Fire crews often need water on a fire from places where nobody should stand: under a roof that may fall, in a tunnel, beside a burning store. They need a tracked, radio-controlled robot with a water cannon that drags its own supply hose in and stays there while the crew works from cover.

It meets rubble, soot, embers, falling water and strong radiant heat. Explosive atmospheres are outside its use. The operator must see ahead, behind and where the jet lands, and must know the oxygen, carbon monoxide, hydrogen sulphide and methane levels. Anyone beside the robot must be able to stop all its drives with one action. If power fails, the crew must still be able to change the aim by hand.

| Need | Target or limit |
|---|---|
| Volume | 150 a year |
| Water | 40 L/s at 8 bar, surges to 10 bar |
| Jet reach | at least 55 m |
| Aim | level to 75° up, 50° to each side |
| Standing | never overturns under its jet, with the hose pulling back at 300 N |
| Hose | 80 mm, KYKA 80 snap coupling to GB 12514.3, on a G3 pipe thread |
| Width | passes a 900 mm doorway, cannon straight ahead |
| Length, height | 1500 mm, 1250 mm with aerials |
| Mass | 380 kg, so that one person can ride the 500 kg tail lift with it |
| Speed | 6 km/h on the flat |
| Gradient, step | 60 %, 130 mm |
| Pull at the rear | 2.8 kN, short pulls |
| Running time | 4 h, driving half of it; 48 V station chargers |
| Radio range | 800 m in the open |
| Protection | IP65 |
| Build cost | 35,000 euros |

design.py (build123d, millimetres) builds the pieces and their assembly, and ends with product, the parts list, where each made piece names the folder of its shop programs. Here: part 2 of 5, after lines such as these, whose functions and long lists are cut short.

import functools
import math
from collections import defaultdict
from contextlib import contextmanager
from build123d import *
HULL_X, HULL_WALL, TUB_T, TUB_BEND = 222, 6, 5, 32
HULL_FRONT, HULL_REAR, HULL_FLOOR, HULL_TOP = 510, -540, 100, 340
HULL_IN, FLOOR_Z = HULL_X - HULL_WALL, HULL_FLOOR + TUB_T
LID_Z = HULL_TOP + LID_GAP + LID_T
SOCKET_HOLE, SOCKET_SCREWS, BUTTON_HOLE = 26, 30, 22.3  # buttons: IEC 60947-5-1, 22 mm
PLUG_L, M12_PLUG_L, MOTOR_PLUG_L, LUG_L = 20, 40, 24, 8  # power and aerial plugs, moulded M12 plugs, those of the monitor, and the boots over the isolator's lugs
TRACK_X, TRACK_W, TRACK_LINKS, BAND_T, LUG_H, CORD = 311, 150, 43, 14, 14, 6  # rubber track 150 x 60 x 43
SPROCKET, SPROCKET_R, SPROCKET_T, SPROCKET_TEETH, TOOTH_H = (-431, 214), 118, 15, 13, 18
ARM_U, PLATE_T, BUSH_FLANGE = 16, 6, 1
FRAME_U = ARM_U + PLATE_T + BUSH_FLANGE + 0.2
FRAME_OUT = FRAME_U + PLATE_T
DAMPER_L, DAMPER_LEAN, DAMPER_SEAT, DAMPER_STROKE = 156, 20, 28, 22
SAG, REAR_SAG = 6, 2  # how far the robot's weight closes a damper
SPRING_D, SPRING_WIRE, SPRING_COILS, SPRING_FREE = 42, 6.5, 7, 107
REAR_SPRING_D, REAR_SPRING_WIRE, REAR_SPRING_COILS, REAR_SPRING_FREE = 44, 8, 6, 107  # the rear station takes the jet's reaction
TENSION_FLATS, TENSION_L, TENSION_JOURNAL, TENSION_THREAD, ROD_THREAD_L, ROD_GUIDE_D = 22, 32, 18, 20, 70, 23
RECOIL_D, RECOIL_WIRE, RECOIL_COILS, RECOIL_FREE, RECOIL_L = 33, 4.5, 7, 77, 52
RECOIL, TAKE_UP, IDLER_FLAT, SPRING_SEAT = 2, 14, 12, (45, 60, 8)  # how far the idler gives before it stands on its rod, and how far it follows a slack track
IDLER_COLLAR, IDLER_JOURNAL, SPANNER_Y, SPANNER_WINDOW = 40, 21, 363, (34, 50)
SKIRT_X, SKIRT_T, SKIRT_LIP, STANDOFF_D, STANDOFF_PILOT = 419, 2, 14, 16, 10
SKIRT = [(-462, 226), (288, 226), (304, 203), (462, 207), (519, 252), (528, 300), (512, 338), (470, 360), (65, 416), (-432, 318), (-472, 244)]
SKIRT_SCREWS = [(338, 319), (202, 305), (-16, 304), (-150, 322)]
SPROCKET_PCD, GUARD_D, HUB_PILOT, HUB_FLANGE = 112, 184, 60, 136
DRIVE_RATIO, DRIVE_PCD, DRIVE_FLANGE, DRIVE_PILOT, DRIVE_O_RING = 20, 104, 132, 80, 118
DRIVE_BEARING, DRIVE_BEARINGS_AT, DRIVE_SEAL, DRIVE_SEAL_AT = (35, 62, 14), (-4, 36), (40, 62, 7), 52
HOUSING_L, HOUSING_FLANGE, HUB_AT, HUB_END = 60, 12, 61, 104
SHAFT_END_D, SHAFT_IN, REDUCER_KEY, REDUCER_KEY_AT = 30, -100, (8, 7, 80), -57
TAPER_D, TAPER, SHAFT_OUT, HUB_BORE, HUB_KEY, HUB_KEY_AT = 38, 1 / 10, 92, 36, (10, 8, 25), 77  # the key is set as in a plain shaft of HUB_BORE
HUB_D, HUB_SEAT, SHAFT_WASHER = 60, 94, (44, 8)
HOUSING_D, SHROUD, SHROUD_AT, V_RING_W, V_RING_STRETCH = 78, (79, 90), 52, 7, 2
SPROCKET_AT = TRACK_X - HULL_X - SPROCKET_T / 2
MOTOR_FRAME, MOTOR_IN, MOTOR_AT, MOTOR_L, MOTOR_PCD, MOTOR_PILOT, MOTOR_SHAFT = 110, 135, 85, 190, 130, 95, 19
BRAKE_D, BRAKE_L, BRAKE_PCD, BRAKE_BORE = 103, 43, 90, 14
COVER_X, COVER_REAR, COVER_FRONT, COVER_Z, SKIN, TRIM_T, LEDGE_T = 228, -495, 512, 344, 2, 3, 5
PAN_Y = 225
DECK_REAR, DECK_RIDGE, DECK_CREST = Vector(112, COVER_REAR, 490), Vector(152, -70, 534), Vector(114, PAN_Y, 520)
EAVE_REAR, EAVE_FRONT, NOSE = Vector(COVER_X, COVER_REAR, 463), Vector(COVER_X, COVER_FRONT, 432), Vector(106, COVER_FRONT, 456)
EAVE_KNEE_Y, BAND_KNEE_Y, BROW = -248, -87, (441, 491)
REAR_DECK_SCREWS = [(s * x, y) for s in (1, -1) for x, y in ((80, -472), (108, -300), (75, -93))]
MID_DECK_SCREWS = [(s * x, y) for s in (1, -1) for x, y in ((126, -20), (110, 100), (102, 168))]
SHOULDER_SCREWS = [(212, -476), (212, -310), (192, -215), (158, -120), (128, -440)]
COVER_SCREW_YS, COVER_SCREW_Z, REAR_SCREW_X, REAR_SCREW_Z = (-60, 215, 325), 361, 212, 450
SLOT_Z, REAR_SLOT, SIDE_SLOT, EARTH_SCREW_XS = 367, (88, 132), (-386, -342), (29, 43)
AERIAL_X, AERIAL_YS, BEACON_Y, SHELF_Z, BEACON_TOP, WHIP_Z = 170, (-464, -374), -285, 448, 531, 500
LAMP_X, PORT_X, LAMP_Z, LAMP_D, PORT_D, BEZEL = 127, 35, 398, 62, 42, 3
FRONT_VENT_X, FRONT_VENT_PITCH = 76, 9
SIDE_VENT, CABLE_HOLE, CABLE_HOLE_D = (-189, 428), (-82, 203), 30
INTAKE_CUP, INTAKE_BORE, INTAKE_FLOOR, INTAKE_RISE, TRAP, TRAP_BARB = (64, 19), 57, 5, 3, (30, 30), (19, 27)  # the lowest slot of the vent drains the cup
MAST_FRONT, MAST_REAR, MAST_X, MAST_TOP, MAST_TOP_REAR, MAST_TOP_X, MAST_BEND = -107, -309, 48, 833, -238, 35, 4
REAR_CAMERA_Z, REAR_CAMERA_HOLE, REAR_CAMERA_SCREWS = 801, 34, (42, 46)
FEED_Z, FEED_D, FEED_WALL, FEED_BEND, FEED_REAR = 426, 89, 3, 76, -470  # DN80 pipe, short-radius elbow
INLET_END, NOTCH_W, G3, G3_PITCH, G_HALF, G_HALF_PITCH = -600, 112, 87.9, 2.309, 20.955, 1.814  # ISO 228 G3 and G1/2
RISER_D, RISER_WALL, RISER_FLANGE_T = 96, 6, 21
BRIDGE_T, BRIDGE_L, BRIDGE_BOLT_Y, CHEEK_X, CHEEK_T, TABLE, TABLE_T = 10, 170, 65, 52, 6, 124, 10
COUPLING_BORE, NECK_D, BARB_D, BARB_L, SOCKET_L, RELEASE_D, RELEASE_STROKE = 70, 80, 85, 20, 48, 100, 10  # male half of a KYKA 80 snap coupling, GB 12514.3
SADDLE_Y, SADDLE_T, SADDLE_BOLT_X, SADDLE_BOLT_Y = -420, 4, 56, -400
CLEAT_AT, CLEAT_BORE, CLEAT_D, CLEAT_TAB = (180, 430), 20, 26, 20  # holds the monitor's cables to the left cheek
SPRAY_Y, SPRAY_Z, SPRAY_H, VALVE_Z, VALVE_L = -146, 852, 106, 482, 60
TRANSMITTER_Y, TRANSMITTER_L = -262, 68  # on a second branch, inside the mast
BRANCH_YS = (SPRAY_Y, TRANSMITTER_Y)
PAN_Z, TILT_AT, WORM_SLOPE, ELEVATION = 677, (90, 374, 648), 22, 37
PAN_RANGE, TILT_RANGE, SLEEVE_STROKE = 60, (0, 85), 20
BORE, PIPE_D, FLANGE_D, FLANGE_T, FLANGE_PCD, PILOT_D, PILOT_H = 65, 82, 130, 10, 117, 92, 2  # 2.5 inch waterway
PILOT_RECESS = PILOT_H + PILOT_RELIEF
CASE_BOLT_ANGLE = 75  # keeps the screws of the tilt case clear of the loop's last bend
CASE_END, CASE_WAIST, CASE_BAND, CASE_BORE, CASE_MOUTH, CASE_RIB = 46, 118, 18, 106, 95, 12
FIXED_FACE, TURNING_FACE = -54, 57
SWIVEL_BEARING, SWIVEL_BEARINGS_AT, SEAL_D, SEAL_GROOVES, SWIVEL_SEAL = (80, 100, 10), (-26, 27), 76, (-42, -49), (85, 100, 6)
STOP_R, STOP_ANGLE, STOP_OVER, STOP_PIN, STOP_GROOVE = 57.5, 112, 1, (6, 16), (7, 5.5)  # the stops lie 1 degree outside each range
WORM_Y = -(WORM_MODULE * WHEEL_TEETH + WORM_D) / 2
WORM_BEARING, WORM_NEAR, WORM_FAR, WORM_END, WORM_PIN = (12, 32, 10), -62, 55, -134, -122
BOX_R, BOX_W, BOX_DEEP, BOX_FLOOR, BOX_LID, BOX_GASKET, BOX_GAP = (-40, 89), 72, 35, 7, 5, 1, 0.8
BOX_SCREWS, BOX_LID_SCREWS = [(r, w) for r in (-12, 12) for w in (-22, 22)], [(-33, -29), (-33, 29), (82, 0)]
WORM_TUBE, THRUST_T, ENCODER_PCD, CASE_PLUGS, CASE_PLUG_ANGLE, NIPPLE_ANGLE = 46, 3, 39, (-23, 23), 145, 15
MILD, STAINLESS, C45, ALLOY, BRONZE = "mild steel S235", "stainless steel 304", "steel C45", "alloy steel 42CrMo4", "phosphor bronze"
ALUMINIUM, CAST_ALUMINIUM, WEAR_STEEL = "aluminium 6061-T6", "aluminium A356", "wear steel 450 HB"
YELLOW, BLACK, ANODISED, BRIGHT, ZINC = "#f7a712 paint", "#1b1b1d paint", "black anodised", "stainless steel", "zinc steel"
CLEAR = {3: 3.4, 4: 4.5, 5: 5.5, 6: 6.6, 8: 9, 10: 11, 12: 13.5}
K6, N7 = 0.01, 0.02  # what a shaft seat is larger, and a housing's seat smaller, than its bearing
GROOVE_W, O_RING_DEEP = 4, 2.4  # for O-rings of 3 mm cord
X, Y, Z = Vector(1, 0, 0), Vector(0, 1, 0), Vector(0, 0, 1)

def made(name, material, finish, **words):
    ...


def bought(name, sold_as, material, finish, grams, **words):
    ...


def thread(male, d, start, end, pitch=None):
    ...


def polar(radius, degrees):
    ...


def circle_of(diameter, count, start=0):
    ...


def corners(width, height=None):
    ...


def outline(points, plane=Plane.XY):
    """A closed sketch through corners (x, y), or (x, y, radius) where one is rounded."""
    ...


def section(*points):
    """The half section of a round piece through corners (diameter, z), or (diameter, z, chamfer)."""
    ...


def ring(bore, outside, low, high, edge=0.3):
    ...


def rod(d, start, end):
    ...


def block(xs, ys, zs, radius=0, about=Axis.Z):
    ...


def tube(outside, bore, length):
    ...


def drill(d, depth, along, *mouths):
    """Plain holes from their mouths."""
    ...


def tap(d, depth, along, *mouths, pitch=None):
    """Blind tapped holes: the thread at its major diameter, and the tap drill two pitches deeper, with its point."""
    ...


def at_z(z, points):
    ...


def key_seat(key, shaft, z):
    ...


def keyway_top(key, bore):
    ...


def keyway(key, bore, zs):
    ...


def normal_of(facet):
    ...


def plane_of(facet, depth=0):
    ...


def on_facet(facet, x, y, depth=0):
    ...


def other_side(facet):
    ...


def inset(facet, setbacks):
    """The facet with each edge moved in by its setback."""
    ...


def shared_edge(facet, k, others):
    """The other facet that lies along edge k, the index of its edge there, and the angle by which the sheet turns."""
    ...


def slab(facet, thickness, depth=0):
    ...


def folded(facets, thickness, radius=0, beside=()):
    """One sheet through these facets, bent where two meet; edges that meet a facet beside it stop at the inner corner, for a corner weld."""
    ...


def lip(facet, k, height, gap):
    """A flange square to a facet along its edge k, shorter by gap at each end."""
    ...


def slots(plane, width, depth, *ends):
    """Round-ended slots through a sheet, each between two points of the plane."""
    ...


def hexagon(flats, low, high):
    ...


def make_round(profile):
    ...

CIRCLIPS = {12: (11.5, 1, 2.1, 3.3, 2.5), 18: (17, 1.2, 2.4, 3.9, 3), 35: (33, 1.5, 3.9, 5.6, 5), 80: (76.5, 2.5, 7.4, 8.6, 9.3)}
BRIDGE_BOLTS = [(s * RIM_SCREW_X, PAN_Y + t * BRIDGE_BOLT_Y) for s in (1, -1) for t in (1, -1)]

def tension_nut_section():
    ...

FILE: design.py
@made("Tension nut", STAINLESS, BRIGHT)
def make_tension_nut():  # turns in the tension block and pushes the tension rod, 1.75 mm a turn
    with BuildPart() as sleeve:
        revolve(tension_nut_section(), Axis.Z)
        with BuildSketch():
            RegularPolygon(TENSION_FLATS / 2, 6, major_radius=False)
        extrude(amount=TENSION_L, both=True, mode=Mode.INTERSECT)
        drill(12, TENSION_THREAD, -Z, (0, 0, TENSION_L))
        revolve(section((0, -TENSION_L), (13, -TENSION_L), (13, TENSION_L - TENSION_THREAD), (0, TENSION_L - TENSION_THREAD + 3.9)), Axis.Z, mode=Mode.SUBTRACT)
    return sleeve.part


ROD_CLIP = RECOIL_L + IDLER_FLAT + IDLER_COLLAR / 2 + TAKE_UP


@made("Tension rod", C45, ZINC, threads=[thread(True, 12, (0, 0, -ROD_THREAD_L), (0, 0, -3))])
def make_tension_rod():  # z = 0 at the spring's seat; its thick part guides the spring, and takes the pull of a reversing track
    (groove, thickness), stop, end = CIRCLIPS[12][:2], RECOIL_L - RECOIL, ROD_CLIP + 4
    return make_round(section((0, -ROD_THREAD_L), (12, -ROD_THREAD_L, 1), (12, -3), (9.4, -3), (9.4, 0), (ROD_GUIDE_D, 0, 0.5), (ROD_GUIDE_D, stop, 0.5), (12, stop),
                              (12, ROD_CLIP), (groove, ROD_CLIP), (groove, ROD_CLIP + thickness + 0.1), (12, ROD_CLIP + thickness + 0.1), (12, end, 0.5), (0, end)))


@made("Spring seat", MILD, ZINC)
def make_spring_seat():  # locked on the tension rod; between the side plates it keeps the rod from turning
    with BuildPart() as seat:
        with BuildSketch():
            RectangleRounded(*SPRING_SEAT[:2], 4)
        extrude(amount=SPRING_SEAT[2])
        drill(12, SPRING_SEAT[2], Z, (0, 0))
    return seat.part


@made("Recoil spring", "spring steel", "zinc steel")
def make_recoil_spring():  # 645 N as it stands, which is 430 N in the track; 285 N when it has taken up the 21 mm that all arms at bump let go
    with BuildPart() as spring:
        tube(RECOIL_D, RECOIL_D - 2 * RECOIL_WIRE, RECOIL_L)
    return spring.part


DAMPER = f"oil damper {DAMPER_L} mm between eyes, 22 mm stroke, with spring seat and end stops"


@bought("Damper body", DAMPER, "aluminium", ANODISED, 170)
def make_damper_body():
    seat, mouth = DAMPER_L - DAMPER_SEAT + 4, DAMPER_SEAT + DAMPER_STROKE + 8
    with BuildPart() as body:
        revolve(section((10.1, mouth), (26, mouth, 1), (26, seat), (SPRING_D, seat), (SPRING_D, seat + 5, 1), (16, seat + 5), (16, DAMPER_L - 6), (0, DAMPER_L - 6),
                        (0, seat - 4), (20.1, seat - 4), (20.1, mouth + 14), (10.1, mouth + 14)), Axis.Z)
        add([rod(22, (-12, 0, DAMPER_L), (12, 0, DAMPER_L)), rod(15, (0.2 - FRAME_U, 0, DAMPER_L), (FRAME_U - 0.2, 0, DAMPER_L))])
        drill(8.1, 2 * FRAME_U, X, (-FRAME_U, 0, DAMPER_L))
    return body.part


DAMPER_THREAD = [(0, 0, DAMPER_SEAT - 8), (0, 0, DAMPER_SEAT + 8)]


@bought("Damper rod", DAMPER, "steel", "chrome", 50, threads=[thread(True, 10, *DAMPER_THREAD)])
def make_damper_rod():
    piston = DAMPER_SEAT + DAMPER_STROKE + 22
    return make_round(section((0, DAMPER_SEAT - 8), (10, DAMPER_SEAT - 8, 0.8), (10, piston), (20, piston), (20, piston + 8), (0, piston + 8)))


@bought("Damper eye", "screw-on damper eye M10 with spring seat 42, bore 8", "aluminium", "aluminium", 65, threads=[thread(False, 10, *DAMPER_THREAD)])
def make_damper_eye():
    with BuildPart() as eye:
        revolve(section((0, 6), (15, 6), (15, DAMPER_SEAT - 10), (SPRING_D, DAMPER_SEAT - 4), (SPRING_D, DAMPER_SEAT), (27, DAMPER_SEAT), (27, DAMPER_SEAT + 8, 1), (10, DAMPER_SEAT + 8),
                        (10, DAMPER_SEAT - 10), (0, DAMPER_SEAT - 10)), Axis.Z)
        add([rod(22, (-12, 0, 0), (12, 0, 0)), rod(15, (0.2 - ARM_U, 0, 0), (ARM_U - 0.2, 0, 0))])
        drill(8.1, 2 * ARM_U, X, (-ARM_U, 0, 0))
    return eye.part


SPRING_L, REAR_SPRING_L = (DAMPER_L - sag - 2 * DAMPER_SEAT + 4 for sag in (SAG, REAR_SAG))


@made("Spring", "spring steel", "zinc steel")
def make_spring():  # 520 N as it stands, 170 N with the wheel hanging
    with BuildPart() as spring:
        tube(SPRING_D, SPRING_D - 2 * SPRING_WIRE, SPRING_L)
    return spring.part


@made("Front spring", "spring steel", "zinc steel")
def make_front_spring():  # 870 N as it stands
    with BuildPart() as spring:
        tube(SPRING_D, SPRING_D - 2 * SPRING_WIRE, SPRING_L)
    return spring.part


@made("Rear spring", "spring steel", "zinc steel")
def make_rear_spring():  # 740 N as it stands; a level jet closes it 3 mm further, to 5 mm of the stroke
    with BuildPart() as spring:
        tube(REAR_SPRING_D, REAR_SPRING_D - 2 * REAR_SPRING_WIRE, REAR_SPRING_L)
    return spring.part


STANDOFF_L = SKIRT_X - SKIRT_T - TRACK_X - FRAME_OUT


@made("Skirt standoff", MILD, BLACK)
def make_skirt_standoff():
    with BuildPart() as standoff:
        revolve(section((0, 1 - PLATE_T), (STANDOFF_PILOT, 1 - PLATE_T, 0.5), (STANDOFF_PILOT, 0), (STANDOFF_D, 0), (STANDOFF_D, STANDOFF_L, 0.5), (0, STANDOFF_L)), Axis.Z)
        tap(6, 13, -Z, (0, 0, STANDOFF_L))
    return standoff.part


@made("Right skirt", MILD, BLACK)
def make_right_skirt():
    face = [Vector(0, y, z) for y, z in SKIRT]
    with BuildPart() as skirt:
        add(folded([face, *[lip(face, k, SKIRT_LIP, 4) for k in range(3, 10)]], SKIRT_T, SKIRT_T))
        drill(CLEAR[6], SKIRT_T, -X, *[(0, y, z) for y, z in SKIRT_SCREWS])
    return skirt.part


def mirrored(piece):
    with BuildPart() as other:
        add(piece)
        mirror(about=Plane.YZ, mode=Mode.REPLACE)
    return other.part


@made("Left skirt", MILD, BLACK)
def make_left_skirt():
    return mirrored(make_right_skirt())


# ================================================================ track drive
@made("Sprocket", WEAR_STEEL, BLACK)
def make_sprocket():
    root, tip, step = SPROCKET_R - 0.2, SPROCKET_R + TOOTH_H, 360 / SPROCKET_TEETH
    with BuildPart() as sprocket:
        with BuildSketch():
            Circle(root)
            with PolarLocations(0, SPROCKET_TEETH):
                add(outline([(root - 4, -14), (tip, -5.5, 4), (tip, 5.5, 4), (root - 4, 14)]))
        extrude(amount=SPROCKET_T)
        drill(HUB_PILOT + 0.2, SPROCKET_T, Z, (0, 0))
        drill(CLEAR[10], SPROCKET_T, Z, *circle_of(SPROCKET_PCD, 4))
        drill(26, SPROCKET_T, Z, *circle_of(180, 6, step))
    return sprocket.part


def taper(z):
    """The diameter of the drive shaft's cone, which starts at the housing's end."""
    return TAPER_D - (z - HOUSING_L) * TAPER


def hub_section():
    (bore, outside), back, recess = SHROUD, SPROCKET_AT - 13, SHAFT_WASHER[0] + 2
    return section((taper(HUB_AT), HUB_AT, 0.5), (bore, HUB_AT), (bore, SHROUD_AT, 0.5), (outside, SHROUD_AT, 1), (outside, back), (HUB_FLANGE, back, 1), (HUB_FLANGE, SPROCKET_AT, 1), (HUB_PILOT - 0.1, SPROCKET_AT),
                   (HUB_PILOT - 0.1, HUB_END, 1), (recess, HUB_END, 0.5), (recess, HUB_SEAT), (taper(HUB_SEAT), HUB_SEAT))


@made("Sprocket hub", C45, BLACK)
def make_sprocket_hub():  # drawn on to the cone by the shaft's own screw, so that no force passes the bearings; at 35 kN the cone alone holds 450 N m
    with BuildPart() as hub:
        revolve(hub_section(), Axis.Z)
        revolve(section((HUB_D, HUB_AT), (SHROUD[0], HUB_AT), (SHROUD[0], HOUSING_L + V_RING_W), (HUB_D, HOUSING_L + V_RING_W)), Axis.Z, mode=Mode.SUBTRACT)  # the V-ring's seat, under the shroud
        drill(10, 13, -Z, *at_z(SPROCKET_AT, circle_of(SPROCKET_PCD, 4)))
        keyway(HUB_KEY, HUB_BORE, (HUB_AT, HUB_END))
    return hub.part


@bought("V ring", "V-ring V-60A for shafts of 58 to 63, nbr", "rubber NBR", "black rubber", 5)
def make_v_ring():  # stretched over the hub, it turns with it and wipes the housing's end, ahead of the lip seal; the room between the two is packed with grease
    bore = HUB_D - V_RING_STRETCH
    return make_round(section((bore, V_RING_W), (bore, 3), (HUB_D + 8, 0), (HUB_D + 10, 0), (HUB_D + 10, 0.6), (HUB_D + 4, 2.6), (HUB_D + 10, 2.6), (HUB_D + 8, V_RING_W)))


GUARD_AT, GUARD_END = SPROCKET_AT + SPROCKET_T, HUB_END + 15


@made("Sprocket guard", ALUMINIUM, ANODISED)
def make_sprocket_guard():
    with BuildPart() as guard:
        revolve(section((0, GUARD_END - 4), (HUB_PILOT + 0.1, GUARD_END - 4), (HUB_PILOT + 0.1, GUARD_AT, 0.5), (HUB_FLANGE, GUARD_AT, 1), (HUB_FLANGE, GUARD_END - 7), (GUARD_D, GUARD_END - 7, 1),
                        (GUARD_D, GUARD_END, 2), (0, GUARD_END)), Axis.Z)
        drill(CLEAR[10], GUARD_END - GUARD_AT, Z, *at_z(GUARD_AT, circle_of(SPROCKET_PCD, 4)))
        drill(18, 8, -Z, *at_z(GUARD_END, circle_of(SPROCKET_PCD, 4)))
    return guard.part


@made("Shaft washer", WEAR_STEEL, ZINC)
def make_shaft_washer():
    with BuildPart() as washer:
        tube(SHAFT_WASHER[0], CLEAR[12], SHAFT_WASHER[1])
    return washer.part


SHAFT_SEAT, SHAFT_COLLAR = DRIVE_BEARING[0] + K6, DRIVE_BEARINGS_AT[1] + DRIVE_BEARING[2]


def shaft_section(stock=0):
    """With the stock, on the diameter, that the bearing seats, the seal's land and the cone keep for grinding."""
    seat, land, end = SHAFT_SEAT + stock, DRIVE_SEAL[0] + stock, SHAFT_END_D - 0.02
    clip, groove = CIRCLIPS[DRIVE_BEARING[0]][0], DRIVE_BEARINGS_AT[0]
    return section((0, SHAFT_IN), (end, SHAFT_IN, 1), (end, groove - 6), (seat, groove - 6, 1), (seat, groove - 1.6), (clip, groove - 1.6), (clip, groove), (seat, groove),
                   (seat, SHAFT_COLLAR), (land, SHAFT_COLLAR), (land, HOUSING_L - 1), (TAPER_D + stock, HOUSING_L), (taper(SHAFT_OUT) + stock, SHAFT_OUT, 1), (0, SHAFT_OUT))


@made("Drive shaft", ALLOY, "chrome")
def make_drive_shaft():  # the seal's land is hardened, ground without lead and chromed
    with BuildPart() as shaft:
        revolve(shaft_section(), Axis.Z)
        key_seat(REDUCER_KEY, SHAFT_END_D, REDUCER_KEY_AT)
        key_seat(HUB_KEY, HUB_BORE, HUB_KEY_AT)
        tap(12, 23, -Z, (0, 0, SHAFT_OUT))
    return shaft.part


HOUSING_PILOT = DRIVE_PILOT - 0.05


def housing_section():
    seat, (inner, outer), nose = DRIVE_BEARING[1] - N7, DRIVE_BEARINGS_AT, -HULL_WALL - 4
    return section((seat, nose, 1), (HOUSING_PILOT, nose, 0.5), (HOUSING_PILOT, 0), (DRIVE_FLANGE, 0, 0.5), (DRIVE_FLANGE, HOUSING_FLANGE, 1), (HOUSING_D, HOUSING_FLANGE), (HOUSING_D, HOUSING_L, 1),
                   (seat, HOUSING_L, 1), (seat, outer), (55, outer), (55, inner + DRIVE_BEARING[2]), (seat, inner + DRIVE_BEARING[2]))


@made("Bearing housing", C45, BLACK)
def make_bearing_housing():
    with BuildPart() as housing:
        revolve(housing_section(), Axis.Z)
        revolve(outline([(DRIVE_O_RING / 2 + r, z) for r, z in ((0, 0), (GROOVE_W, 0), (GROOVE_W, O_RING_DEEP), (0, O_RING_DEEP))], Plane.XZ), Axis.Z, mode=Mode.SUBTRACT)  # outside the bolts
        drill(CLEAR[8], HOUSING_FLANGE, Z, *circle_of(DRIVE_PCD, 6))
    return housing.part


REDUCER = "right-angle planetary reducer, frame 110, 20:1, 300 N m, hollow output 30"


@bought("Reducer housing", REDUCER, "aluminium", "#8d9096 paint", 6800,
        threads=[thread(False, 8, (*p, 0), (*p, -14)) for p in circle_of(DRIVE_PCD, 6)] + [thread(False, 8, (a, MOTOR_AT, b - MOTOR_IN), (a, MOTOR_AT - 16, b - MOTOR_IN)) for a, b in circle_of(MOTOR_PCD, 4, 45)])
def make_reducer_housing():  # z is the output, its flange on z = 0
    half = MOTOR_FRAME / 2
    with BuildPart() as housing:
        revolve(section((0, 0), (DRIVE_FLANGE, 0), (DRIVE_FLANGE, -14, 1), (92, -14), (92, -28), (MOTOR_FRAME - 2, -34), (MOTOR_FRAME - 2, half - MOTOR_IN), (0, half - MOTOR_IN)), Axis.Z)
        add(block((-half, half), (-half, half), (-MOTOR_IN - half, half - MOTOR_IN), 10))
        add(rod(90, (0, half, -MOTOR_IN), (0, MOTOR_AT, -MOTOR_IN)))
        add(block((-half, half), (MOTOR_AT - 16, MOTOR_AT), (-MOTOR_IN - half, half - MOTOR_IN), 6, Axis.Y))
        drill(DRIVE_PILOT, 5, -Z, (0, 0, 0))
        drill(45.2, MOTOR_IN + 25.1, -Z, (0, 0, 0))
        drill(60.2, 12.2, -Z, (0, 0, -64.9))
        drill(44.2, 10.2, -Y, (0, MOTOR_AT - 44.9, -MOTOR_IN))
        drill(MOTOR_PILOT, 4, -Y, (0, MOTOR_AT, -MOTOR_IN))
        drill(32.2, MOTOR_AT, -Y, (0, MOTOR_AT, -MOTOR_IN))
        drill(8, 14, -Z, *circle_of(DRIVE_PCD, 6))
        drill(8, 16, -Y, *[(a, MOTOR_AT, b - MOTOR_IN) for a, b in circle_of(MOTOR_PCD, 4, 45)])
    return housing.part


@bought("Reducer output", REDUCER, "steel", "bright steel", 1700)
def make_reducer_output():
    with BuildPart() as output:
        add([rod(45, (0, 0, -6), (0, 0, -MOTOR_IN - 25)), rod(60, (0, 0, -65), (0, 0, -77))])
        drill(SHAFT_END_D, -SHAFT_IN, -Z, (0, 0, 0))
        keyway(REDUCER_KEY, SHAFT_END_D, (0, SHAFT_IN))
    return output.part


MOTOR_KEY = (6, 6, 28)


@bought("Reducer input", REDUCER, "steel", "bright steel", 270)
def make_reducer_input():  # z is the motor's axis, with the motor's face on z = 0
    with BuildPart() as coupling:
        add([rod(32, (0, 0, -5), (0, 0, 23.5 - MOTOR_AT)), rod(44, (0, 0, -45), (0, 0, -55))])
        drill(MOTOR_SHAFT, 42, -Z, (0, 0, 0))
        keyway(MOTOR_KEY, MOTOR_SHAFT, (0, -42))
    return coupling.part


MOTOR = "brushless DC motor 48 V 2 kW, 3100 rpm, 6.3 N m, 50 A, frame 110, with Hall sensors and 2500 line encoder"


@bought("Drive motor stator", MOTOR, "aluminium", "black paint", 6000, threads=[thread(False, 5, (*p, MOTOR_L), (*p, MOTOR_L - 12)) for p in circle_of(BRAKE_PCD, 3, 90)])
def make_drive_motor_stator():
    half = MOTOR_FRAME / 2
    with BuildPart() as stator:
        add(block((-half, half), (-half, half), (0, 12), 6))
        add(rod(MOTOR_PILOT - 0.05, (0, 0, 0), (0, 0, -3)))
        with BuildSketch():
            RegularPolygon(half - 1, 8, major_radius=False, rotation=22.5)
        extrude(amount=MOTOR_L)
        add(block((half - 3, half + 14), (-22, 22), (MOTOR_L - 60, MOTOR_L - 15), 4, Axis.X))  # the box for power and encoder leads
        drill(MOTOR_SHAFT + 1.2, MOTOR_L + 3, Z, (0, 0, -3))
        drill(57, MOTOR_L - 60, Z, (0, 0, 25))
        drill(CLEAR[8], 12, Z, *circle_of(MOTOR_PCD, 4, 45))
        drill(5, 12, -Z, *at_z(MOTOR_L, circle_of(BRAKE_PCD, 3, 90)))
    return stator.part


@bought("Drive motor rotor", MOTOR, "steel", "bright steel", 2500)
def make_drive_motor_rotor():
    with BuildPart() as rotor:
        revolve(section((0, -40), (MOTOR_SHAFT, -40, 1), (MOTOR_SHAFT, -3), (MOTOR_SHAFT + 1, -3), (MOTOR_SHAFT + 1, 25.2), (56, 25.2), (56, MOTOR_L - 35.2), (MOTOR_SHAFT + 1, MOTOR_L - 35.2),
                        (MOTOR_SHAFT + 1, MOTOR_L), (BRAKE_BORE, MOTOR_L), (BRAKE_BORE, MOTOR_L + 22, 0.5), (0, MOTOR_L + 22)), Axis.Z)
        add(block((0, keyway_top(MOTOR_KEY, MOTOR_SHAFT) - 0.3), (-3, 3), (-36, -8)))
        add(block((0, 9), (-2.5, 2.5), (MOTOR_L + 2, MOTOR_L + 19)))
    return rotor.part


BRAKE = "spring-applied holding brake 12 N m, 24 V, bore 14, 103 x 42.8"


@bought("Brake body", BRAKE, MILD, ZINC, 1356)
def make_brake_body():
    with BuildPart() as body:
        revolve(ring(32, BRAKE_D, 7.3, BRAKE_L, 1), Axis.Z)
        add([rod(9, (*p, 0), (*p, 8)) for p in circle_of(BRAKE_PCD, 3, 90)])
        drill(5.3, BRAKE_L, Z, *circle_of(BRAKE_PCD, 3, 90))
    return body.part


@bought("Brake disc", BRAKE, "steel", "black", 144)
def make_brake_disc():
    with BuildPart() as disc:
        revolve(section((BRAKE_BORE, 0.15), (77, 0.15), (77, 7.15), (30, 7.15), (30, 20), (BRAKE_BORE, 20)), Axis.Z)
        add(block((0, 9.3), (-2.5, 2.5), (0, 20)), mode=Mode.SUBTRACT)
    return disc.part


# ================================================================ cover
def on_band(y, z):
    n = normal_of([DECK_RIDGE, NOSE, DECK_CREST])
    return Vector(DECK_RIDGE.X - (n.Y * (y - DECK_RIDGE.Y) + n.Z * (z - DECK_RIDGE.Z)) / n.X, y, z)


def across(rear, front):
    return [Vector(-rear.X, rear.Y, rear.Z), rear, front, Vector(-front.X, front.Y, front.Z)]


EAVE_KNEE, BROW_END = on_facet([DECK_REAR, EAVE_REAR, DECK_RIDGE], COVER_X, EAVE_KNEE_Y), on_band(*BROW)
CREASE = normal_of([DECK_RIDGE, NOSE, DECK_CREST]).cross(normal_of([EAVE_KNEE, EAVE_FRONT, NOSE]))
BAND_KNEE = NOSE + CREASE * ((BAND_KNEE_Y - NOSE.Y) / CREASE.Y)
REAR_DECK, MID_DECK, FORE_DECK, BONNET = across(DECK_REAR, DECK_RIDGE), across(DECK_RIDGE, DECK_CREST), across(DECK_CREST, BROW_END), across(BROW_END, NOSE)
SHOULDER, GUSSET, BAND = [DECK_REAR, EAVE_REAR, EAVE_KNEE, DECK_RIDGE], [EAVE_KNEE, BAND_KNEE, DECK_RIDGE], [BAND_KNEE, NOSE, BROW_END, DECK_CREST, DECK_RIDGE]
WING, WALL = [EAVE_KNEE, EAVE_FRONT, NOSE, BAND_KNEE], [Vector(COVER_X, COVER_REAR, COVER_Z), Vector(COVER_X, COVER_FRONT, COVER_Z), EAVE_FRONT, EAVE_KNEE, EAVE_REAR]
COVER = [REAR_DECK, MID_DECK, FORE_DECK, BONNET, *[f for right in (SHOULDER, GUSSET, BAND, WING, WALL) for f in (right, other_side(right))]]
FRONT_PLANE, REAR_PLANE = Plane((0, COVER_FRONT, 0), x_dir=-X, z_dir=Y), Plane((0, COVER_REAR, 0), x_dir=X, z_dir=-Y)
AERIAL_HOLE, BEACON_HOLE, RISER_HOLE = 28, 36, RISER_D + 9


def through_deck(facet, d, thickness, points, depth=0):
    drill(d, thickness, -normal_of(facet), *[on_facet(facet, x, y, depth) for x, y in points])


def ledge(facet):
    """The frame under a screwed panel, as wide as the room between its neighbours."""
    met = [shared_edge(facet, k, COVER) for k in range(len(facet))]
    deep = [SKIN + LEDGE_T * (m[0] in (REAR_DECK, MID_DECK, SHOULDER, other_side(SHOULDER))) if m else 0 for m in met]
    return slab(inset(facet, [max(d * math.tan(m[2] / 2), 0) if m else 0 for d, m in zip(deep, met)]), LEDGE_T, SKIN)


def opening(facet, points, depth):
    plane = plane_of(facet)
    extrude(outline([(*list(plane.to_local_coords(on_facet(facet, x, y)))[:2], r) for x, y, r in points], plane), amount=depth, dir=-plane.z_dir, mode=Mode.SUBTRACT)


@made("Right cover side", MILD, YELLOW)
def make_right_cover_side():
    y, z = SIDE_VENT
    with BuildPart() as side:
        add(folded([WALL, WING], SKIN, SKIN, COVER))
        slots(Plane.YZ.offset(COVER_X), 3, SKIN, *[((y - half, z + 8 * (k - 3)), (y + half, z + 8 * (k - 3))) for k, half in enumerate((9, 16, 9, 16, 9, 16, 9))])
        slots(Plane.YZ.offset(COVER_X), CLEAR[5], SKIN, [(end, SLOT_Z) for end in SIDE_SLOT])
        drill(CLEAR[5], SKIN, -X, *[(COVER_X, y, COVER_SCREW_Z) for y in COVER_SCREW_YS])
    return side.part


@made("Left cover side", MILD, YELLOW)
def make_left_cover_side():
    return mirrored(make_right_cover_side())


def intake_section():
    outside, deep = INTAKE_CUP
    return section((INTAKE_BORE, 0), (outside, 0), (outside, deep, 1), (0, deep), (0, deep - INTAKE_FLOOR), (INTAKE_BORE, deep - INTAKE_FLOOR))


@made("Intake cup", MILD, YELLOW)
def make_intake_cup():  # welded behind the right side vent, so that the gas module draws outside air and none from under the cover
    with BuildPart() as cup:
        revolve(intake_section(), Axis.Z)
        drill(12, INTAKE_CUP[1], Z, (0, 0, 0))
    return cup.part


@bought("Water trap", "sample gas filter with PTFE water-stop membrane, 30 mm, M12 inlet, barb for 5 mm tube", "PP", "white plastic", 18, threads=[thread(True, 12, (0, 0, 0), (0, 0, -8))])
def make_water_trap():
    (d, length), (at, reach) = TRAP, TRAP_BARB
    with BuildPart() as trap:
        revolve(section((6, -8), (12, -8, 0.8), (12, 0), (d, 0, 1), (d, length, 2), (0, length), (0, 4), (6, 4)), Axis.Z)
        add(rod(6, (0, 0, at), (reach, 0, at)))
    return trap.part


def band_vents():
    vents = []
    for k in range(11):
        y = 205 + 21 * k
        low, high = BAND_KNEE + (NOSE - BAND_KNEE) * ((y + 3 - BAND_KNEE.Y) / (NOSE.Y - BAND_KNEE.Y)), DECK_CREST + (BROW_END - DECK_CREST) * ((y - 3 - PAN_Y) / (BROW_END.Y - PAN_Y))
        vents.append([low + (high - low) * f for f in (0.28, 0.72)])
    return vents


@made("Cover band", MILD, BLACK)
def make_cover_band():
    plane = plane_of(BAND)
    with BuildPart() as strip:
        add(folded([BAND], SKIN, beside=COVER))
        slots(plane, 6, SKIN, *[[list(plane.to_local_coords(end))[:2] for end in vent] for vent in band_vents()])
    return strip.part


@made("Cover gusset", MILD, BLACK)
def make_cover_gusset():
    with BuildPart() as gusset:
        add(folded([GUSSET], SKIN, beside=COVER))
    return gusset.part


@made("Fore deck", MILD, YELLOW)
def make_fore_deck():
    with BuildPart() as deck:
        add(folded([FORE_DECK, BONNET], SKIN, SKIN, COVER))
        through_deck(FORE_DECK, RISER_HOLE, SKIN, [(0, PAN_Y)])
    return deck.part


@made("Mid deck", MILD, YELLOW)
def make_mid_deck():
    with BuildPart() as deck:
        add(slab(inset(MID_DECK, [0.7, 1, 0.7, 1]), SKIN))
        through_deck(MID_DECK, RISER_HOLE, SKIN, [(0, PAN_Y)])
        through_deck(MID_DECK, CABLE_HOLE_D, SKIN, [CABLE_HOLE])
        through_deck(MID_DECK, CLEAR[5], SKIN, MID_DECK_SCREWS)
    return deck.part


@made("Mid ledge", MILD, YELLOW)
def make_mid_ledge():
    with BuildPart() as frame:
        add(ledge(MID_DECK))
        opening(MID_DECK, symmetric([(119, -54, 6), (119, 86, 6), (101, 86, 6), (86, 180, 5), (140, 180, 1), (140, 260, 1)]), SKIN + LEDGE_T)  # open over both hatches' screws
        through_deck(MID_DECK, 5, LEDGE_T, MID_DECK_SCREWS, SKIN)
    return frame.part

@made("Rear deck", MILD, YELLOW)
def make_rear_deck():
    with BuildPart() as deck:
        add(slab(inset(REAR_DECK, [0, 0.5, 0.5, 0.5]), SKIN))
        opening(REAR_DECK, [(x, y, 8) for x, y in ((-36, MAST_REAR + 20), (36, MAST_REAR + 20), (36, MAST_FRONT - 10), (-36, MAST_FRONT - 10))], SKIN)
        through_deck(REAR_DECK, CLEAR[5], SKIN, REAR_DECK_SCREWS)
    return deck.part


@made("Rear ledge", MILD, YELLOW)
def make_rear_ledge():
    with BuildPart() as frame:
        add(ledge(REAR_DECK))
        opening(REAR_DECK, [(-82, -458, 15), (82, -458, 15), (112, -107, 15), (-112, -107, 15)], SKIN + LEDGE_T)
        through_deck(REAR_DECK, 5, LEDGE_T, REAR_DECK_SCREWS, SKIN)
        through_deck(REAR_DECK, 12, LEDGE_T, [(s * DECK_RIDGE.X, DECK_RIDGE.Y) for s in (1, -1)], SKIN)  # reliefs where five seams meet
    return frame.part


def shoulder_plate(aerials):
    add(slab(inset(SHOULDER, [0, 1.8, 1.1, 0.5]), SKIN))
    through_deck(SHOULDER, AERIAL_HOLE, SKIN, [(AERIAL_X, y) for y in aerials])
    through_deck(SHOULDER, BEACON_HOLE, SKIN, [(AERIAL_X, BEACON_Y)])
    through_deck(SHOULDER, CLEAR[5], SKIN, SHOULDER_SCREWS)


@made("Right shoulder plate", MILD, BLACK)
def make_right_shoulder_plate():
    with BuildPart() as plate:
        shoulder_plate(AERIAL_YS[:1])
    return plate.part


@made("Left shoulder plate", MILD, BLACK)
def make_left_shoulder_plate():
    with BuildPart() as plate:
        shoulder_plate(AERIAL_YS)
        mirror(about=Plane.YZ, mode=Mode.REPLACE)
    return plate.part


@made("Shoulder ledge", MILD, BLACK)
def make_shoulder_ledge():
    with BuildPart() as frame:
        add(ledge(SHOULDER))
        opening(SHOULDER, [(AERIAL_X + a, y, 18) for a, y in ((-22, AERIAL_YS[0] - 20), (22, AERIAL_YS[0] - 20), (22, BEACON_Y + 24), (-22, BEACON_Y + 24))], SKIN + LEDGE_T)
        through_deck(SHOULDER, 5, LEDGE_T, SHOULDER_SCREWS, SKIN)
    return frame.part


@made("Aerial shelf", MILD, YELLOW)
def make_aerial_shelf():
    rear, front = AERIAL_YS[0] - 20, BEACON_Y + 28
    with BuildPart() as shelf:
        extrude(outline([(COVER_X - SKIN, rear), (COVER_X - SKIN, front), (AERIAL_X - 25, front, 10), (AERIAL_X - 25, rear, 10)]), amount=-TRIM_T)
        drill(16.3, TRIM_T, -Z, *[(AERIAL_X, y) for y in AERIAL_YS])
        drill(BUTTON_HOLE, TRIM_T, -Z, (AERIAL_X, BEACON_Y))
    return shelf.part


@made("Panel tab", MILD, YELLOW)
def make_panel_tab():
    reach = COVER_X - SKIN - REAR_SCREW_X
    with BuildPart() as tab:
        extrude(outline([(reach, -16), (reach, 6.5), (-9, 6.5, 4), (-9, -16, 4)]), amount=LEDGE_T)
        drill(5, LEDGE_T, Z, (0, 0))
    return tab.part


def symmetric(half):
    return [*half, *[(-p[0], *p[1:]) for p in half[::-1]]]


def front_windows(plane, thickness, lamp, port):
    drill(lamp, thickness, -Y, *[plane.from_local_coords((s * LAMP_X, LAMP_Z)) for s in (1, -1)])
    drill(port, thickness, -Y, *[plane.from_local_coords((s * PORT_X, LAMP_Z)) for s in (1, -1)])
    slots(plane, 4, thickness, *[[(s * (FRONT_VENT_X + k * FRONT_VENT_PITCH), LAMP_Z + end) for end in (-h, h)] for s in (1, -1) for k, h in ((-1, 8), (0, 14), (1, 8))])


@made("Front wall", MILD, BLACK)
def make_front_wall():
    with BuildPart() as wall:
        extrude(outline(symmetric([(COVER_X, HULL_TOP), (COVER_X, EAVE_FRONT.Z), (NOSE.X, NOSE.Z)]), FRONT_PLANE), amount=SKIN, dir=Y)
        front_windows(FRONT_PLANE.offset(SKIN), SKIN, 50.5, 32.5)
    return wall.part


@made("Lamp plate", MILD, YELLOW)
def make_lamp_plate():
    with BuildPart() as plate:
        extrude(outline(symmetric([(135, HULL_TOP), (194, 366), (194, 417), (NOSE.X, NOSE.Z)]), FRONT_PLANE.offset(SKIN)), amount=TRIM_T, dir=Y)
        front_windows(FRONT_PLANE.offset(SKIN + TRIM_T), TRIM_T, LAMP_D + 1, PORT_D + 1)
    return plate.part


@made("Rear panel", MILD, YELLOW)
def make_rear_panel():
    outer, foot = REAR_PLANE.offset(SKIN), COVER_Z + 4
    vents = [((s * (x + 14), low), (s * x, high)) for s in (1, -1) for x, low, high in ((140, 428, 458), (155, 424, 454), (170, 420, 450), (185, 416, 443), (200, 413, 433))]
    with BuildPart() as panel:
        extrude(outline(symmetric([(COVER_X, foot), (COVER_X, EAVE_REAR.Z), (DECK_REAR.X, DECK_REAR.Z)]), REAR_PLANE), amount=SKIN, dir=-Y)
        slots(outer, NOTCH_W, SKIN, ((0, foot - 10), (0, FEED_Z)))
        slots(outer, 5, SKIN, *vents)
        slots(outer, CLEAR[5], SKIN, [(end, SLOT_Z) for end in REAR_SLOT])
        drill(CLEAR[5], SKIN, -Y, *[(s * REAR_SCREW_X, COVER_REAR, z) for s in (1, -1) for z in (COVER_SCREW_Z, REAR_SCREW_Z)])
    return panel.part


MAST_FOOT = [on_facet(REAR_DECK, MAST_X, y) for y in (MAST_REAR, MAST_FRONT)]
MAST_HEAD = [Vector(MAST_TOP_X, MAST_TOP_REAR, MAST_TOP), Vector(MAST_TOP_X, MAST_FRONT, MAST_TOP)]
MAST_HEAD[1] += X * (normal_of([*MAST_FOOT, MAST_HEAD[0]]).dot(MAST_HEAD[0] - MAST_HEAD[1]) / normal_of([*MAST_FOOT, MAST_HEAD[0]]).X)
MAST_SLOPE = (MAST_HEAD[0] - MAST_FOOT[0]) * (1 / (MAST_TOP - MAST_FOOT[0].Z))
REAR_CAMERA = Plane((0, MAST_TOP_REAR - MAST_SLOPE.Y * (MAST_TOP - REAR_CAMERA_Z), REAR_CAMERA_Z), x_dir=X, z_dir=(0, -1, MAST_SLOPE.Y))


@made("Right mast half", MILD, YELLOW)
def make_right_mast_half():
    foot, middle = [p + Z * 0.25 for p in MAST_FOOT], lambda p: Vector(0, p.Y, p.Z)
    foot[0] = MAST_FOOT[0] + MAST_SLOPE * 0.7
    foot[1] = MAST_FOOT[1] + (MAST_HEAD[1] - MAST_FOOT[1]).normalized() * 0.3
    side = [*foot, *MAST_HEAD[::-1]]
    back, front = [middle(foot[0]), foot[0], MAST_HEAD[0], middle(MAST_HEAD[0])], [foot[1], middle(foot[1]), middle(MAST_HEAD[1]), MAST_HEAD[1]]
    with BuildPart() as half:
        add(folded([side, back, front], SKIN, MAST_BEND))
        drill(REAR_CAMERA_HOLE, SKIN, -REAR_CAMERA.z_dir, REAR_CAMERA.origin)
        drill(CLEAR[3], SKIN, -REAR_CAMERA.z_dir, *[REAR_CAMERA.from_local_coords(p) for p in corners(*REAR_CAMERA_SCREWS) if p[0] > 0])
    return half.part


@made("Left mast half", MILD, YELLOW)
def make_left_mast_half():
    return mirrored(make_right_mast_half())


@made("Camera backing", MILD, YELLOW)
def make_camera_backing():  # gives the rear camera's screws their thread
    with BuildPart() as backing:
        with BuildSketch():
            RectangleRounded(*(side + 10 for side in REAR_CAMERA_SCREWS), 4)
            Circle(REAR_CAMERA_HOLE / 2, mode=Mode.SUBTRACT)
        extrude(amount=TRIM_T)
        drill(3, TRIM_T, Z, *corners(*REAR_CAMERA_SCREWS))
    return backing.part


@made("Mast cap", MILD, BLACK)
def make_mast_cap():
    with BuildPart() as cap:
        extrude(outline(symmetric([(p.X - 0.5, p.Y, MAST_BEND + SKIN) for p in MAST_HEAD])), amount=TRIM_T)
        drill(30, TRIM_T, Z, (0, SPRAY_Y))
    return cap.part


# ================================================================ waterway under the cover
RISER_FOOT, BRIDGE_Z = FEED_Z + FEED_BEND, LID_Z + BRIDGE_T
TABLE_Z = RISER_FOOT + TABLE_T / 2
FEED_BORE = FEED_D - 2 * FEED_WALL


@made("Bridge", STAINLESS, BRIGHT)
def make_bridge():  # takes the jet's reaction to the hull's rim
    with BuildPart() as bridge:
        add(block((-HULL_IN, HULL_IN), (PAN_Y - BRIDGE_L / 2, PAN_Y + BRIDGE_L / 2), (0, BRIDGE_T), 10))
        drill(CLEAR[8], BRIDGE_T, Z, *BRIDGE_BOLTS)
    return bridge.part


@made("Pedestal cheek", STAINLESS, BRIGHT)
def make_pedestal_cheek():
    with BuildPart() as cheek:
        extrude(outline(symmetric([(BRIDGE_L / 2 - 8, 0), (TABLE / 2 - 8, TABLE_Z - TABLE_T - BRIDGE_Z)])), amount=CHEEK_T)
        drill(50, CHEEK_T, Z, (0, 60))
        drill(5, CHEEK_T, Z, (CLEAT_AT[0] - PAN_Y, CLEAT_AT[1] - CLEAT_TAB - BRIDGE_Z))
    return cheek.part


@made("Pedestal table", STAINLESS, BRIGHT)
def make_pedestal_table():
    with BuildPart() as table:
        add(block((-TABLE / 2 - 4, TABLE / 2 + 4), (-TABLE / 2, TABLE / 2), (0, TABLE_T), 10))
        drill(RISER_D + 0.4, TABLE_T, Z, (0, 0))
    return table.part


@bought("Feed elbow", "butt-weld elbow DN80, 90 degrees, short radius, 88.9 x 3, stainless 304", STAINLESS, BRIGHT, 770)
def make_feed_elbow():
    with BuildPart() as elbow:
        with BuildSketch(Plane.XY):
            Circle(FEED_D / 2)
            Circle(FEED_BORE / 2, mode=Mode.SUBTRACT)
        revolve(axis=Axis((0, -FEED_BEND, 0), (-1, 0, 0)), revolution_arc=90)
    return elbow.part


@made("Feed pipe", STAINLESS, BRIGHT)
def make_feed_pipe():
    with BuildPart() as pipe:
        tube(FEED_D, FEED_BORE, PAN_Y - FEED_BEND - FEED_REAR)
        drill(18, FEED_D / 2, X, *[(0, 0, y - FEED_REAR) for y in BRANCH_YS])
    return pipe.part


NIPPLE_L, NIPPLE_THREAD = 50, 22


@made("Inlet nipple", STAINLESS, BRIGHT, threads=[thread(True, G3, (0, 0, NIPPLE_L - NIPPLE_THREAD + 5), (0, 0, NIPPLE_L), G3_PITCH)])
def make_inlet_nipple():
    foot = NIPPLE_L - NIPPLE_THREAD
    return make_round(section((FEED_BORE, 0), (FEED_D, 0), (FEED_D, 10), (100, 16), (100, foot, 0.5), (83.2, foot), (83.2, foot + 5), (G3, foot + 5), (G3, NIPPLE_L, 1.5), (72, NIPPLE_L, 0.5), (72, 20)))


COUPLING_AT = FEED_REAR - NIPPLE_L + NIPPLE_THREAD


COUPLING_END, SOCKET_WEB = COUPLING_AT - INLET_END, (NIPPLE_THREAD + 5, NIPPLE_THREAD + 8)
BARB_AT, NECK_THREAD = COUPLING_END - BARB_L, (SOCKET_WEB[1] + 3, SOCKET_L - GROOVE_W - 1)


@made("Coupling socket", ALUMINIUM, ANODISED, threads=[thread(False, G3, (0, 0, 6), (0, 0, NIPPLE_THREAD), G3_PITCH), thread(False, NECK_D, *[(0, 0, z) for z in NECK_THREAD], 1.5)])
def make_coupling_socket():  # G3 on the inlet nipple
    (seat, floor), (low, high), mouth = SOCKET_WEB, NECK_THREAD, NECK_D + 0.4
    return make_round(section((G3 + 0.4, 0, 0.5), (100, 0, 1), (100, 32, 2), (90, 32), (90, SOCKET_L, 0.5), (mouth, SOCKET_L, 0.5), (mouth, high), (NECK_D, high), (NECK_D, low), (mouth, low), (mouth, floor),
                              (COUPLING_BORE, floor), (COUPLING_BORE, seat), (G3 + 0.4, seat), (G3 + 0.4, NIPPLE_THREAD), (G3, NIPPLE_THREAD), (G3, 6), (G3 + 0.4, 6)))


@made("Hose coupling", ALUMINIUM, ANODISED, threads=[thread(True, NECK_D, (0, 0, SOCKET_WEB[1]), (0, 0, NECK_THREAD[1]), 1.5)])
def make_hose_coupling():  # the hose's claws drop in behind its barb
    return make_round(section((COUPLING_BORE, SOCKET_WEB[1], 0.3), (NECK_D, SOCKET_WEB[1], 1), *grooves(NECK_D, 75.4, [NECK_THREAD[1]]), (NECK_D, BARB_AT), (BARB_D, BARB_AT, 0.3), (BARB_D, COUPLING_END, 2),
                              (COUPLING_BORE, COUPLING_END, 1)))


@made("Release ring", ALUMINIUM, ANODISED)
def make_release_ring():  # pushed toward the hose, its ramp lifts the claws over the barb
    bore, tip = NECK_D + 0.3, BARB_AT - RELEASE_STROKE
    return make_round(section((bore, SOCKET_L, 0.3), (88, SOCKET_L, 0.3), (88, SOCKET_L + 2), (RELEASE_D, SOCKET_L + 2, 1), (RELEASE_D, SOCKET_L + 6, 1), (BARB_D + 0.2, SOCKET_L + 6),
                              (BARB_D + 0.2, tip - 3), (bore + 1, tip), (bore, tip)))


@bought("Coupling gasket", "flat sealing ring 72 x 88 x 6, EPDM", "rubber EPDM", "black rubber", 14)
def make_coupling_gasket():
    return make_round(section((72, 0), (88, 0), (88, 6), (72, 6)))


@made("Pipe saddle", STAINLESS, BRIGHT)
def make_pipe_saddle():
    half, top, toe = SADDLE_BOLT_X + 12, FEED_Z - 8, SADDLE_BOLT_Y + 12
    web = [Vector(-half, SADDLE_Y, LID_Z), Vector(half, SADDLE_Y, LID_Z), Vector(half, SADDLE_Y, top), Vector(-half, SADDLE_Y, top)]
    with BuildPart() as saddle:
        add(folded([web, lip(web, 0, toe - SADDLE_Y, 0)], SADDLE_T, 5))
        drill(FEED_D + 0.1, SADDLE_T, Y, (0, SADDLE_Y, FEED_Z))
        drill(CLEAR[5], SADDLE_T, Z, *[(s * SADDLE_BOLT_X, SADDLE_BOLT_Y, LID_Z) for s in (1, -1)])
    return saddle.part


RISER_TOP = PAN_Z + FIXED_FACE
FLANGE_BOLTS, CASE_BOLTS, CASE_BOLTS_BEHIND = (circle_of(FLANGE_PCD, 4, angle) for angle in (45, CASE_BOLT_ANGLE, -CASE_BOLT_ANGLE))


@made("Riser", STAINLESS, YELLOW)
def make_riser():
    with BuildPart() as riser:
        tube(RISER_D, RISER_D - 2 * RISER_WALL, RISER_TOP - RISER_FLANGE_T - RISER_FOOT)
    return riser.part


@made("Riser flange", STAINLESS, YELLOW)
def make_riser_flange():
    with BuildPart() as flange:
        revolve(section((RISER_D - 2 * RISER_WALL, -RISER_FLANGE_T), (FLANGE_D, -RISER_FLANGE_T, 1.5), (FLANGE_D, 0, 1), (PILOT_D + 0.1, 0, 0.5), (PILOT_D + 0.1, -PILOT_RECESS), (BORE, -PILOT_RECESS), (BORE, -6)), Axis.Z)
        drill(CLEAR[6], RISER_FLANGE_T, -Z, *CASE_BOLTS)
        drill(11, 7, Z, *at_z(-RISER_FLANGE_T, CASE_BOLTS))
    return flange.part


# The cooling branch: a valve on the feed pipe sends water up the mast to a head that sprays a curtain over the robot.
BRANCH_Z, PIPE_THREAD, STANDPIPE = FEED_Z + FEED_D / 2, 13, (21.3, 14)  # DN15 schedule 80 pipe
STANDPIPE_Z = VALVE_Z + VALVE_L - PIPE_THREAD
STANDPIPE_L = SPRAY_Z + PIPE_THREAD - STANDPIPE_Z


@made("Branch nipple", STAINLESS, BRIGHT, threads=[thread(True, G_HALF, (0, 0, VALVE_Z - BRANCH_Z), (0, 0, VALVE_Z - BRANCH_Z + PIPE_THREAD), G_HALF_PITCH)])
def make_branch_nipple():
    seat = VALVE_Z - BRANCH_Z
    return make_round(section((12, -4), (17.9, -4, 0.5), (17.9, 0), (26, 0), (26, seat - 4, 0.5), (G_HALF, seat - 4), (G_HALF, seat + PIPE_THREAD, 1.2), (12, seat + PIPE_THREAD)))


@bought("Cooling valve", "water solenoid valve 2/2 with strainer, G1/2, 24 V 8 W, 16 bar", "brass", "brass", 520,
        threads=[thread(False, G_HALF, (0, 0, 0), (0, 0, 15), G_HALF_PITCH), thread(False, G_HALF, (0, 0, VALVE_L), (0, 0, VALVE_L - 15), G_HALF_PITCH)])
def make_cooling_valve():
    with BuildPart() as valve:
        add([hexagon(27, 0, VALVE_L), block((-20, 20), (-26, 14), (16, 52), 5, Axis.Y), rod(32, (0, -26, 36), (0, -66, 36))])
        drill(12, VALVE_L, Z, (0, 0, 0))
        drill(G_HALF, 15, Z, (0, 0, 0), (0, 0, VALVE_L - 15))
    return valve.part


@bought("Pressure transmitter", "pressure transmitter 0 to 25 bar, G1/2 female, 24 V, CAN, 1 ms, IP67", STAINLESS, BRIGHT, 170, threads=[thread(False, G_HALF, (0, 0, 0), (0, 0, 15), G_HALF_PITCH)])
def make_pressure_transmitter():  # tells the controller the jet's reaction before the robot moves under it
    with BuildPart() as transmitter:
        add([hexagon(27, 0, 22), rod(24, (0, 0, 22), (0, 0, TRANSMITTER_L)), Pos(0, 0, TRANSMITTER_L + M12_PLUG_L) * make_plug(12, M12_PLUG_L)])
        drill(G_HALF, 15, Z, (0, 0, 0))
    return transmitter.part


@made("Standpipe", STAINLESS, BRIGHT, threads=[thread(True, G_HALF, (0, 0, z), (0, 0, z + PIPE_THREAD), G_HALF_PITCH) for z in (0, STANDPIPE_L - PIPE_THREAD)])
def make_standpipe():
    (outside, bore), run_out = STANDPIPE, PIPE_THREAD + 3
    end = [(bore, 0), (G_HALF, 0, 1.2), (G_HALF, run_out), (outside, run_out + 2)]
    return make_round(section(*end, *[(d, STANDPIPE_L - z, *edge) for d, z, *edge in end[::-1]]))


@made("Pipe guide", STAINLESS, BRIGHT)
def make_pipe_guide():
    return make_round(section((21.7, -TRIM_T, 0.5), (29.7, -TRIM_T, 0.4), (29.7, 0), (48, 0), (48, 4, 1), (27, 4), (27, 13, 1), (21.7, 13, 0.5)))


SPRAY_CAP, SPRAY_STEM, SPRAY_SEAT, SPRAY_JET_D, SPRAY_JETS, SPRAY_CONES = (69, 76), 26, 93, 1.8, (79.5, 86), (58, 36)


@made("Spray head", ALUMINIUM, ANODISED, threads=[thread(False, G_HALF, (0, 0, 0), (0, 0, PIPE_THREAD + 3), G_HALF_PITCH)])
def make_spray_head():  # two rows of eight jets, 1.1 L/s in all
    top, floor = SPRAY_H - 4, SPRAY_JETS[1] + 2
    with BuildPart() as head:
        revolve(section((0, 0), (36, 0), (47, 8), (47, 22), (57, 22, 1), (57, 26, 1), (48, 26), (48, 58, 1), (38, 58), (38, SPRAY_CAP[1], 1), (SPRAY_STEM, SPRAY_CAP[1]), (SPRAY_STEM, SPRAY_SEAT),
                        (20.05, SPRAY_SEAT), (20.05, top, 0.5), (0, top)), Axis.Z)
        drill(G_HALF, PIPE_THREAD + 3, Z, (0, 0, 0))
        revolve(section((0, 0), (19.15, 0), (19.15, floor), (0, floor + 5.75)), Axis.Z, mode=Mode.SUBTRACT)
        for row, z in enumerate(SPRAY_JETS):
            for x, y in circle_of(2, 8, 22.5 * row):
                drill(SPRAY_JET_D, SPRAY_STEM, (x, y, 0), (0, 0, z))
    return head.part


@made("Spray cap", ALUMINIUM, ANODISED)
def make_spray_cap():  # each row of jets strikes a cone and fans out downward, 58 and 36 degrees from plumb: over bow and tracks, and over the deck
    (d, rim), kink = SPRAY_CAP, 48
    knee = rim + (d - 2 - kink) / 2 / math.tan(math.radians(SPRAY_CONES[0]))
    crown = kink - 2 * (SPRAY_SEAT - knee) * math.tan(math.radians(SPRAY_CONES[1]))
    return make_round(section((0, SPRAY_H - 3), (20, SPRAY_H - 3), (20, SPRAY_SEAT, 0.3), (crown, SPRAY_SEAT), (kink, knee), (d - 2, rim), (d, rim), (d, SPRAY_H, 1.5), (0, SPRAY_H)))


# ================================================================ swivel: pan and tilt share these pieces
def worm_plane(s):
    """Square to the worm at s along it: x runs from the worm away from the swivel, y along the swivel's axis."""
    return Plane((s, WORM_Y, 0), x_dir=-Y, z_dir=-X)


def on_worm(s, points):
    return [worm_plane(s).from_local_coords(p) for p in points]


def case_blank():
    r, tube_d = FLANGE_D, WORM_TUBE
    with BuildPart() as blank:
        revolve(section((0, -CASE_END), (r, -CASE_END, 1), (r, -CASE_BAND, 1.5), (CASE_WAIST, -CASE_BAND + 3), (CASE_WAIST, CASE_BAND - 3), (r, CASE_BAND, 1.5), (r, CASE_END, 1), (0, CASE_END)), Axis.Z)
        add(block((WORM_NEAR, 0), (WORM_Y - tube_d / 2 - 1, WORM_Y - BOX_R[0]), (-34, 34), 5, Axis.X))
        add(rod(tube_d, (WORM_NEAR, WORM_Y, 0), (WORM_FAR, WORM_Y, 0)))
        (x, _), (_, y) = CASE_BOLTS[:2]
        with BuildSketch(Plane.XY.offset(-CASE_BAND)):  # ribs across the waist, in line with the screws and drawn the way that the die opens
            with Locations((-r / 4, y), (r / 4, -y)):
                Rectangle(r / 2, CASE_RIB)
            Rectangle(x + CASE_RIB / 2, r / 2, align=Align.MIN)
            Circle(r / 2, mode=Mode.INTERSECT)
        extrude(amount=2 * CASE_BAND)
    return blank.part


SEAL_AT = CASE_END - SWIVEL_SEAL[2]
STOP_FLOOR, STOP_SWEEP = CASE_END - STOP_GROOVE[1], PAN_RANGE + STOP_OVER
STOP_PINS = {"pan": [STOP_ANGLE], "tilt": [STOP_ANGLE + WORM_SLOPE + TILT_RANGE[1] - PAN_RANGE, STOP_ANGLE + WORM_SLOPE + TILT_RANGE[0] + PAN_RANGE]}  # on the spindle


def case_bore():
    low, high, seal = SWIVEL_BEARINGS_AT[1], SWIVEL_BEARINGS_AT[1] + SWIVEL_BEARING[2], SWIVEL_SEAL[1]
    return [(CASE_BORE + 1.6, -CASE_END), (CASE_BORE, 0.8 - CASE_END), (CASE_BORE, low - 3), (SWIVEL_BEARING[1] - N7, low), (SWIVEL_BEARING[1] - N7, high), (CASE_MOUTH, high),
            (CASE_MOUTH, SEAL_AT), (seal, SEAL_AT), (seal, CASE_END - 0.5), (seal + 1, CASE_END)]


def stop_groove():
    with BuildSketch(Plane.XY.offset(STOP_FLOOR)) as groove:
        SlotArc(Edge.make_three_point_arc(*[polar(STOP_R, STOP_ANGLE + s * STOP_SWEEP) for s in (-1, 0, 1)]), STOP_GROOVE[0])
    return groove.sketch


@made("Worm case", CAST_ALUMINIUM, YELLOW)
def make_worm_case():
    with BuildPart() as case:
        add(case_blank())
        revolve(section((0, -CASE_END), *case_bore(), (0, CASE_END)), Axis.Z, mode=Mode.SUBTRACT)
        drill(WORM_BEARING[1] - N7, WORM_FAR - WORM_NEAR, X, (WORM_NEAR, WORM_Y, 0))
        extrude(stop_groove(), amount=STOP_GROOVE[1], dir=Z, mode=Mode.SUBTRACT)
        drill(3, FLANGE_D / 2 - STOP_R, (*polar(-1, STOP_ANGLE), 0), (*polar(FLANGE_D / 2, STOP_ANGLE), STOP_FLOOR + 1.6))  # drains the groove
        tap(6, 15, Z, *at_z(-CASE_END, CASE_BOLTS))
        tap(5, 11, X, *on_worm(WORM_NEAR, BOX_SCREWS))
        tap(3, 8, -X, *on_worm(WORM_FAR, circle_of(ENCODER_PCD, 3)))
        drill(5, 14, (*polar(-1, CASE_PLUG_ANGLE), 0), *[(*polar(FLANGE_D / 2, CASE_PLUG_ANGLE), z) for z in CASE_PLUGS])
        drill(6, 8, (*polar(-1, NIPPLE_ANGLE), 0), (*polar(CASE_WAIST / 2, NIPPLE_ANGLE), 0))
    return case.part


@bought("Grease nipple", "lubricating nipple M6, straight, cone head", "steel", ZINC, 3, threads=[thread(True, 6, (0, 0, 0), (0, 0, -5))])
def make_grease_nipple():
    with BuildPart() as nipple:
        revolve(section((0, -5), (6, -5, 0.6), (6, 3), (4.6, 4), (4.6, 6), (6.5, 8), (4, 10.5), (0, 10.5)), Axis.Z)
        add(hexagon(7, 0, 3))
    return nipple.part


WHEEL_KEY, WHEEL_KEY_AT, WHEEL_SPACER = (6, 6, 25), 5.5, 8


def grooves(d, root, starts):
    """The corners of O-ring grooves in a diameter, in rising z."""
    return [p for z in sorted(starts) for p in ((d, z), (root, z), (root, z + GROOVE_W), (d, z + GROOVE_W))]
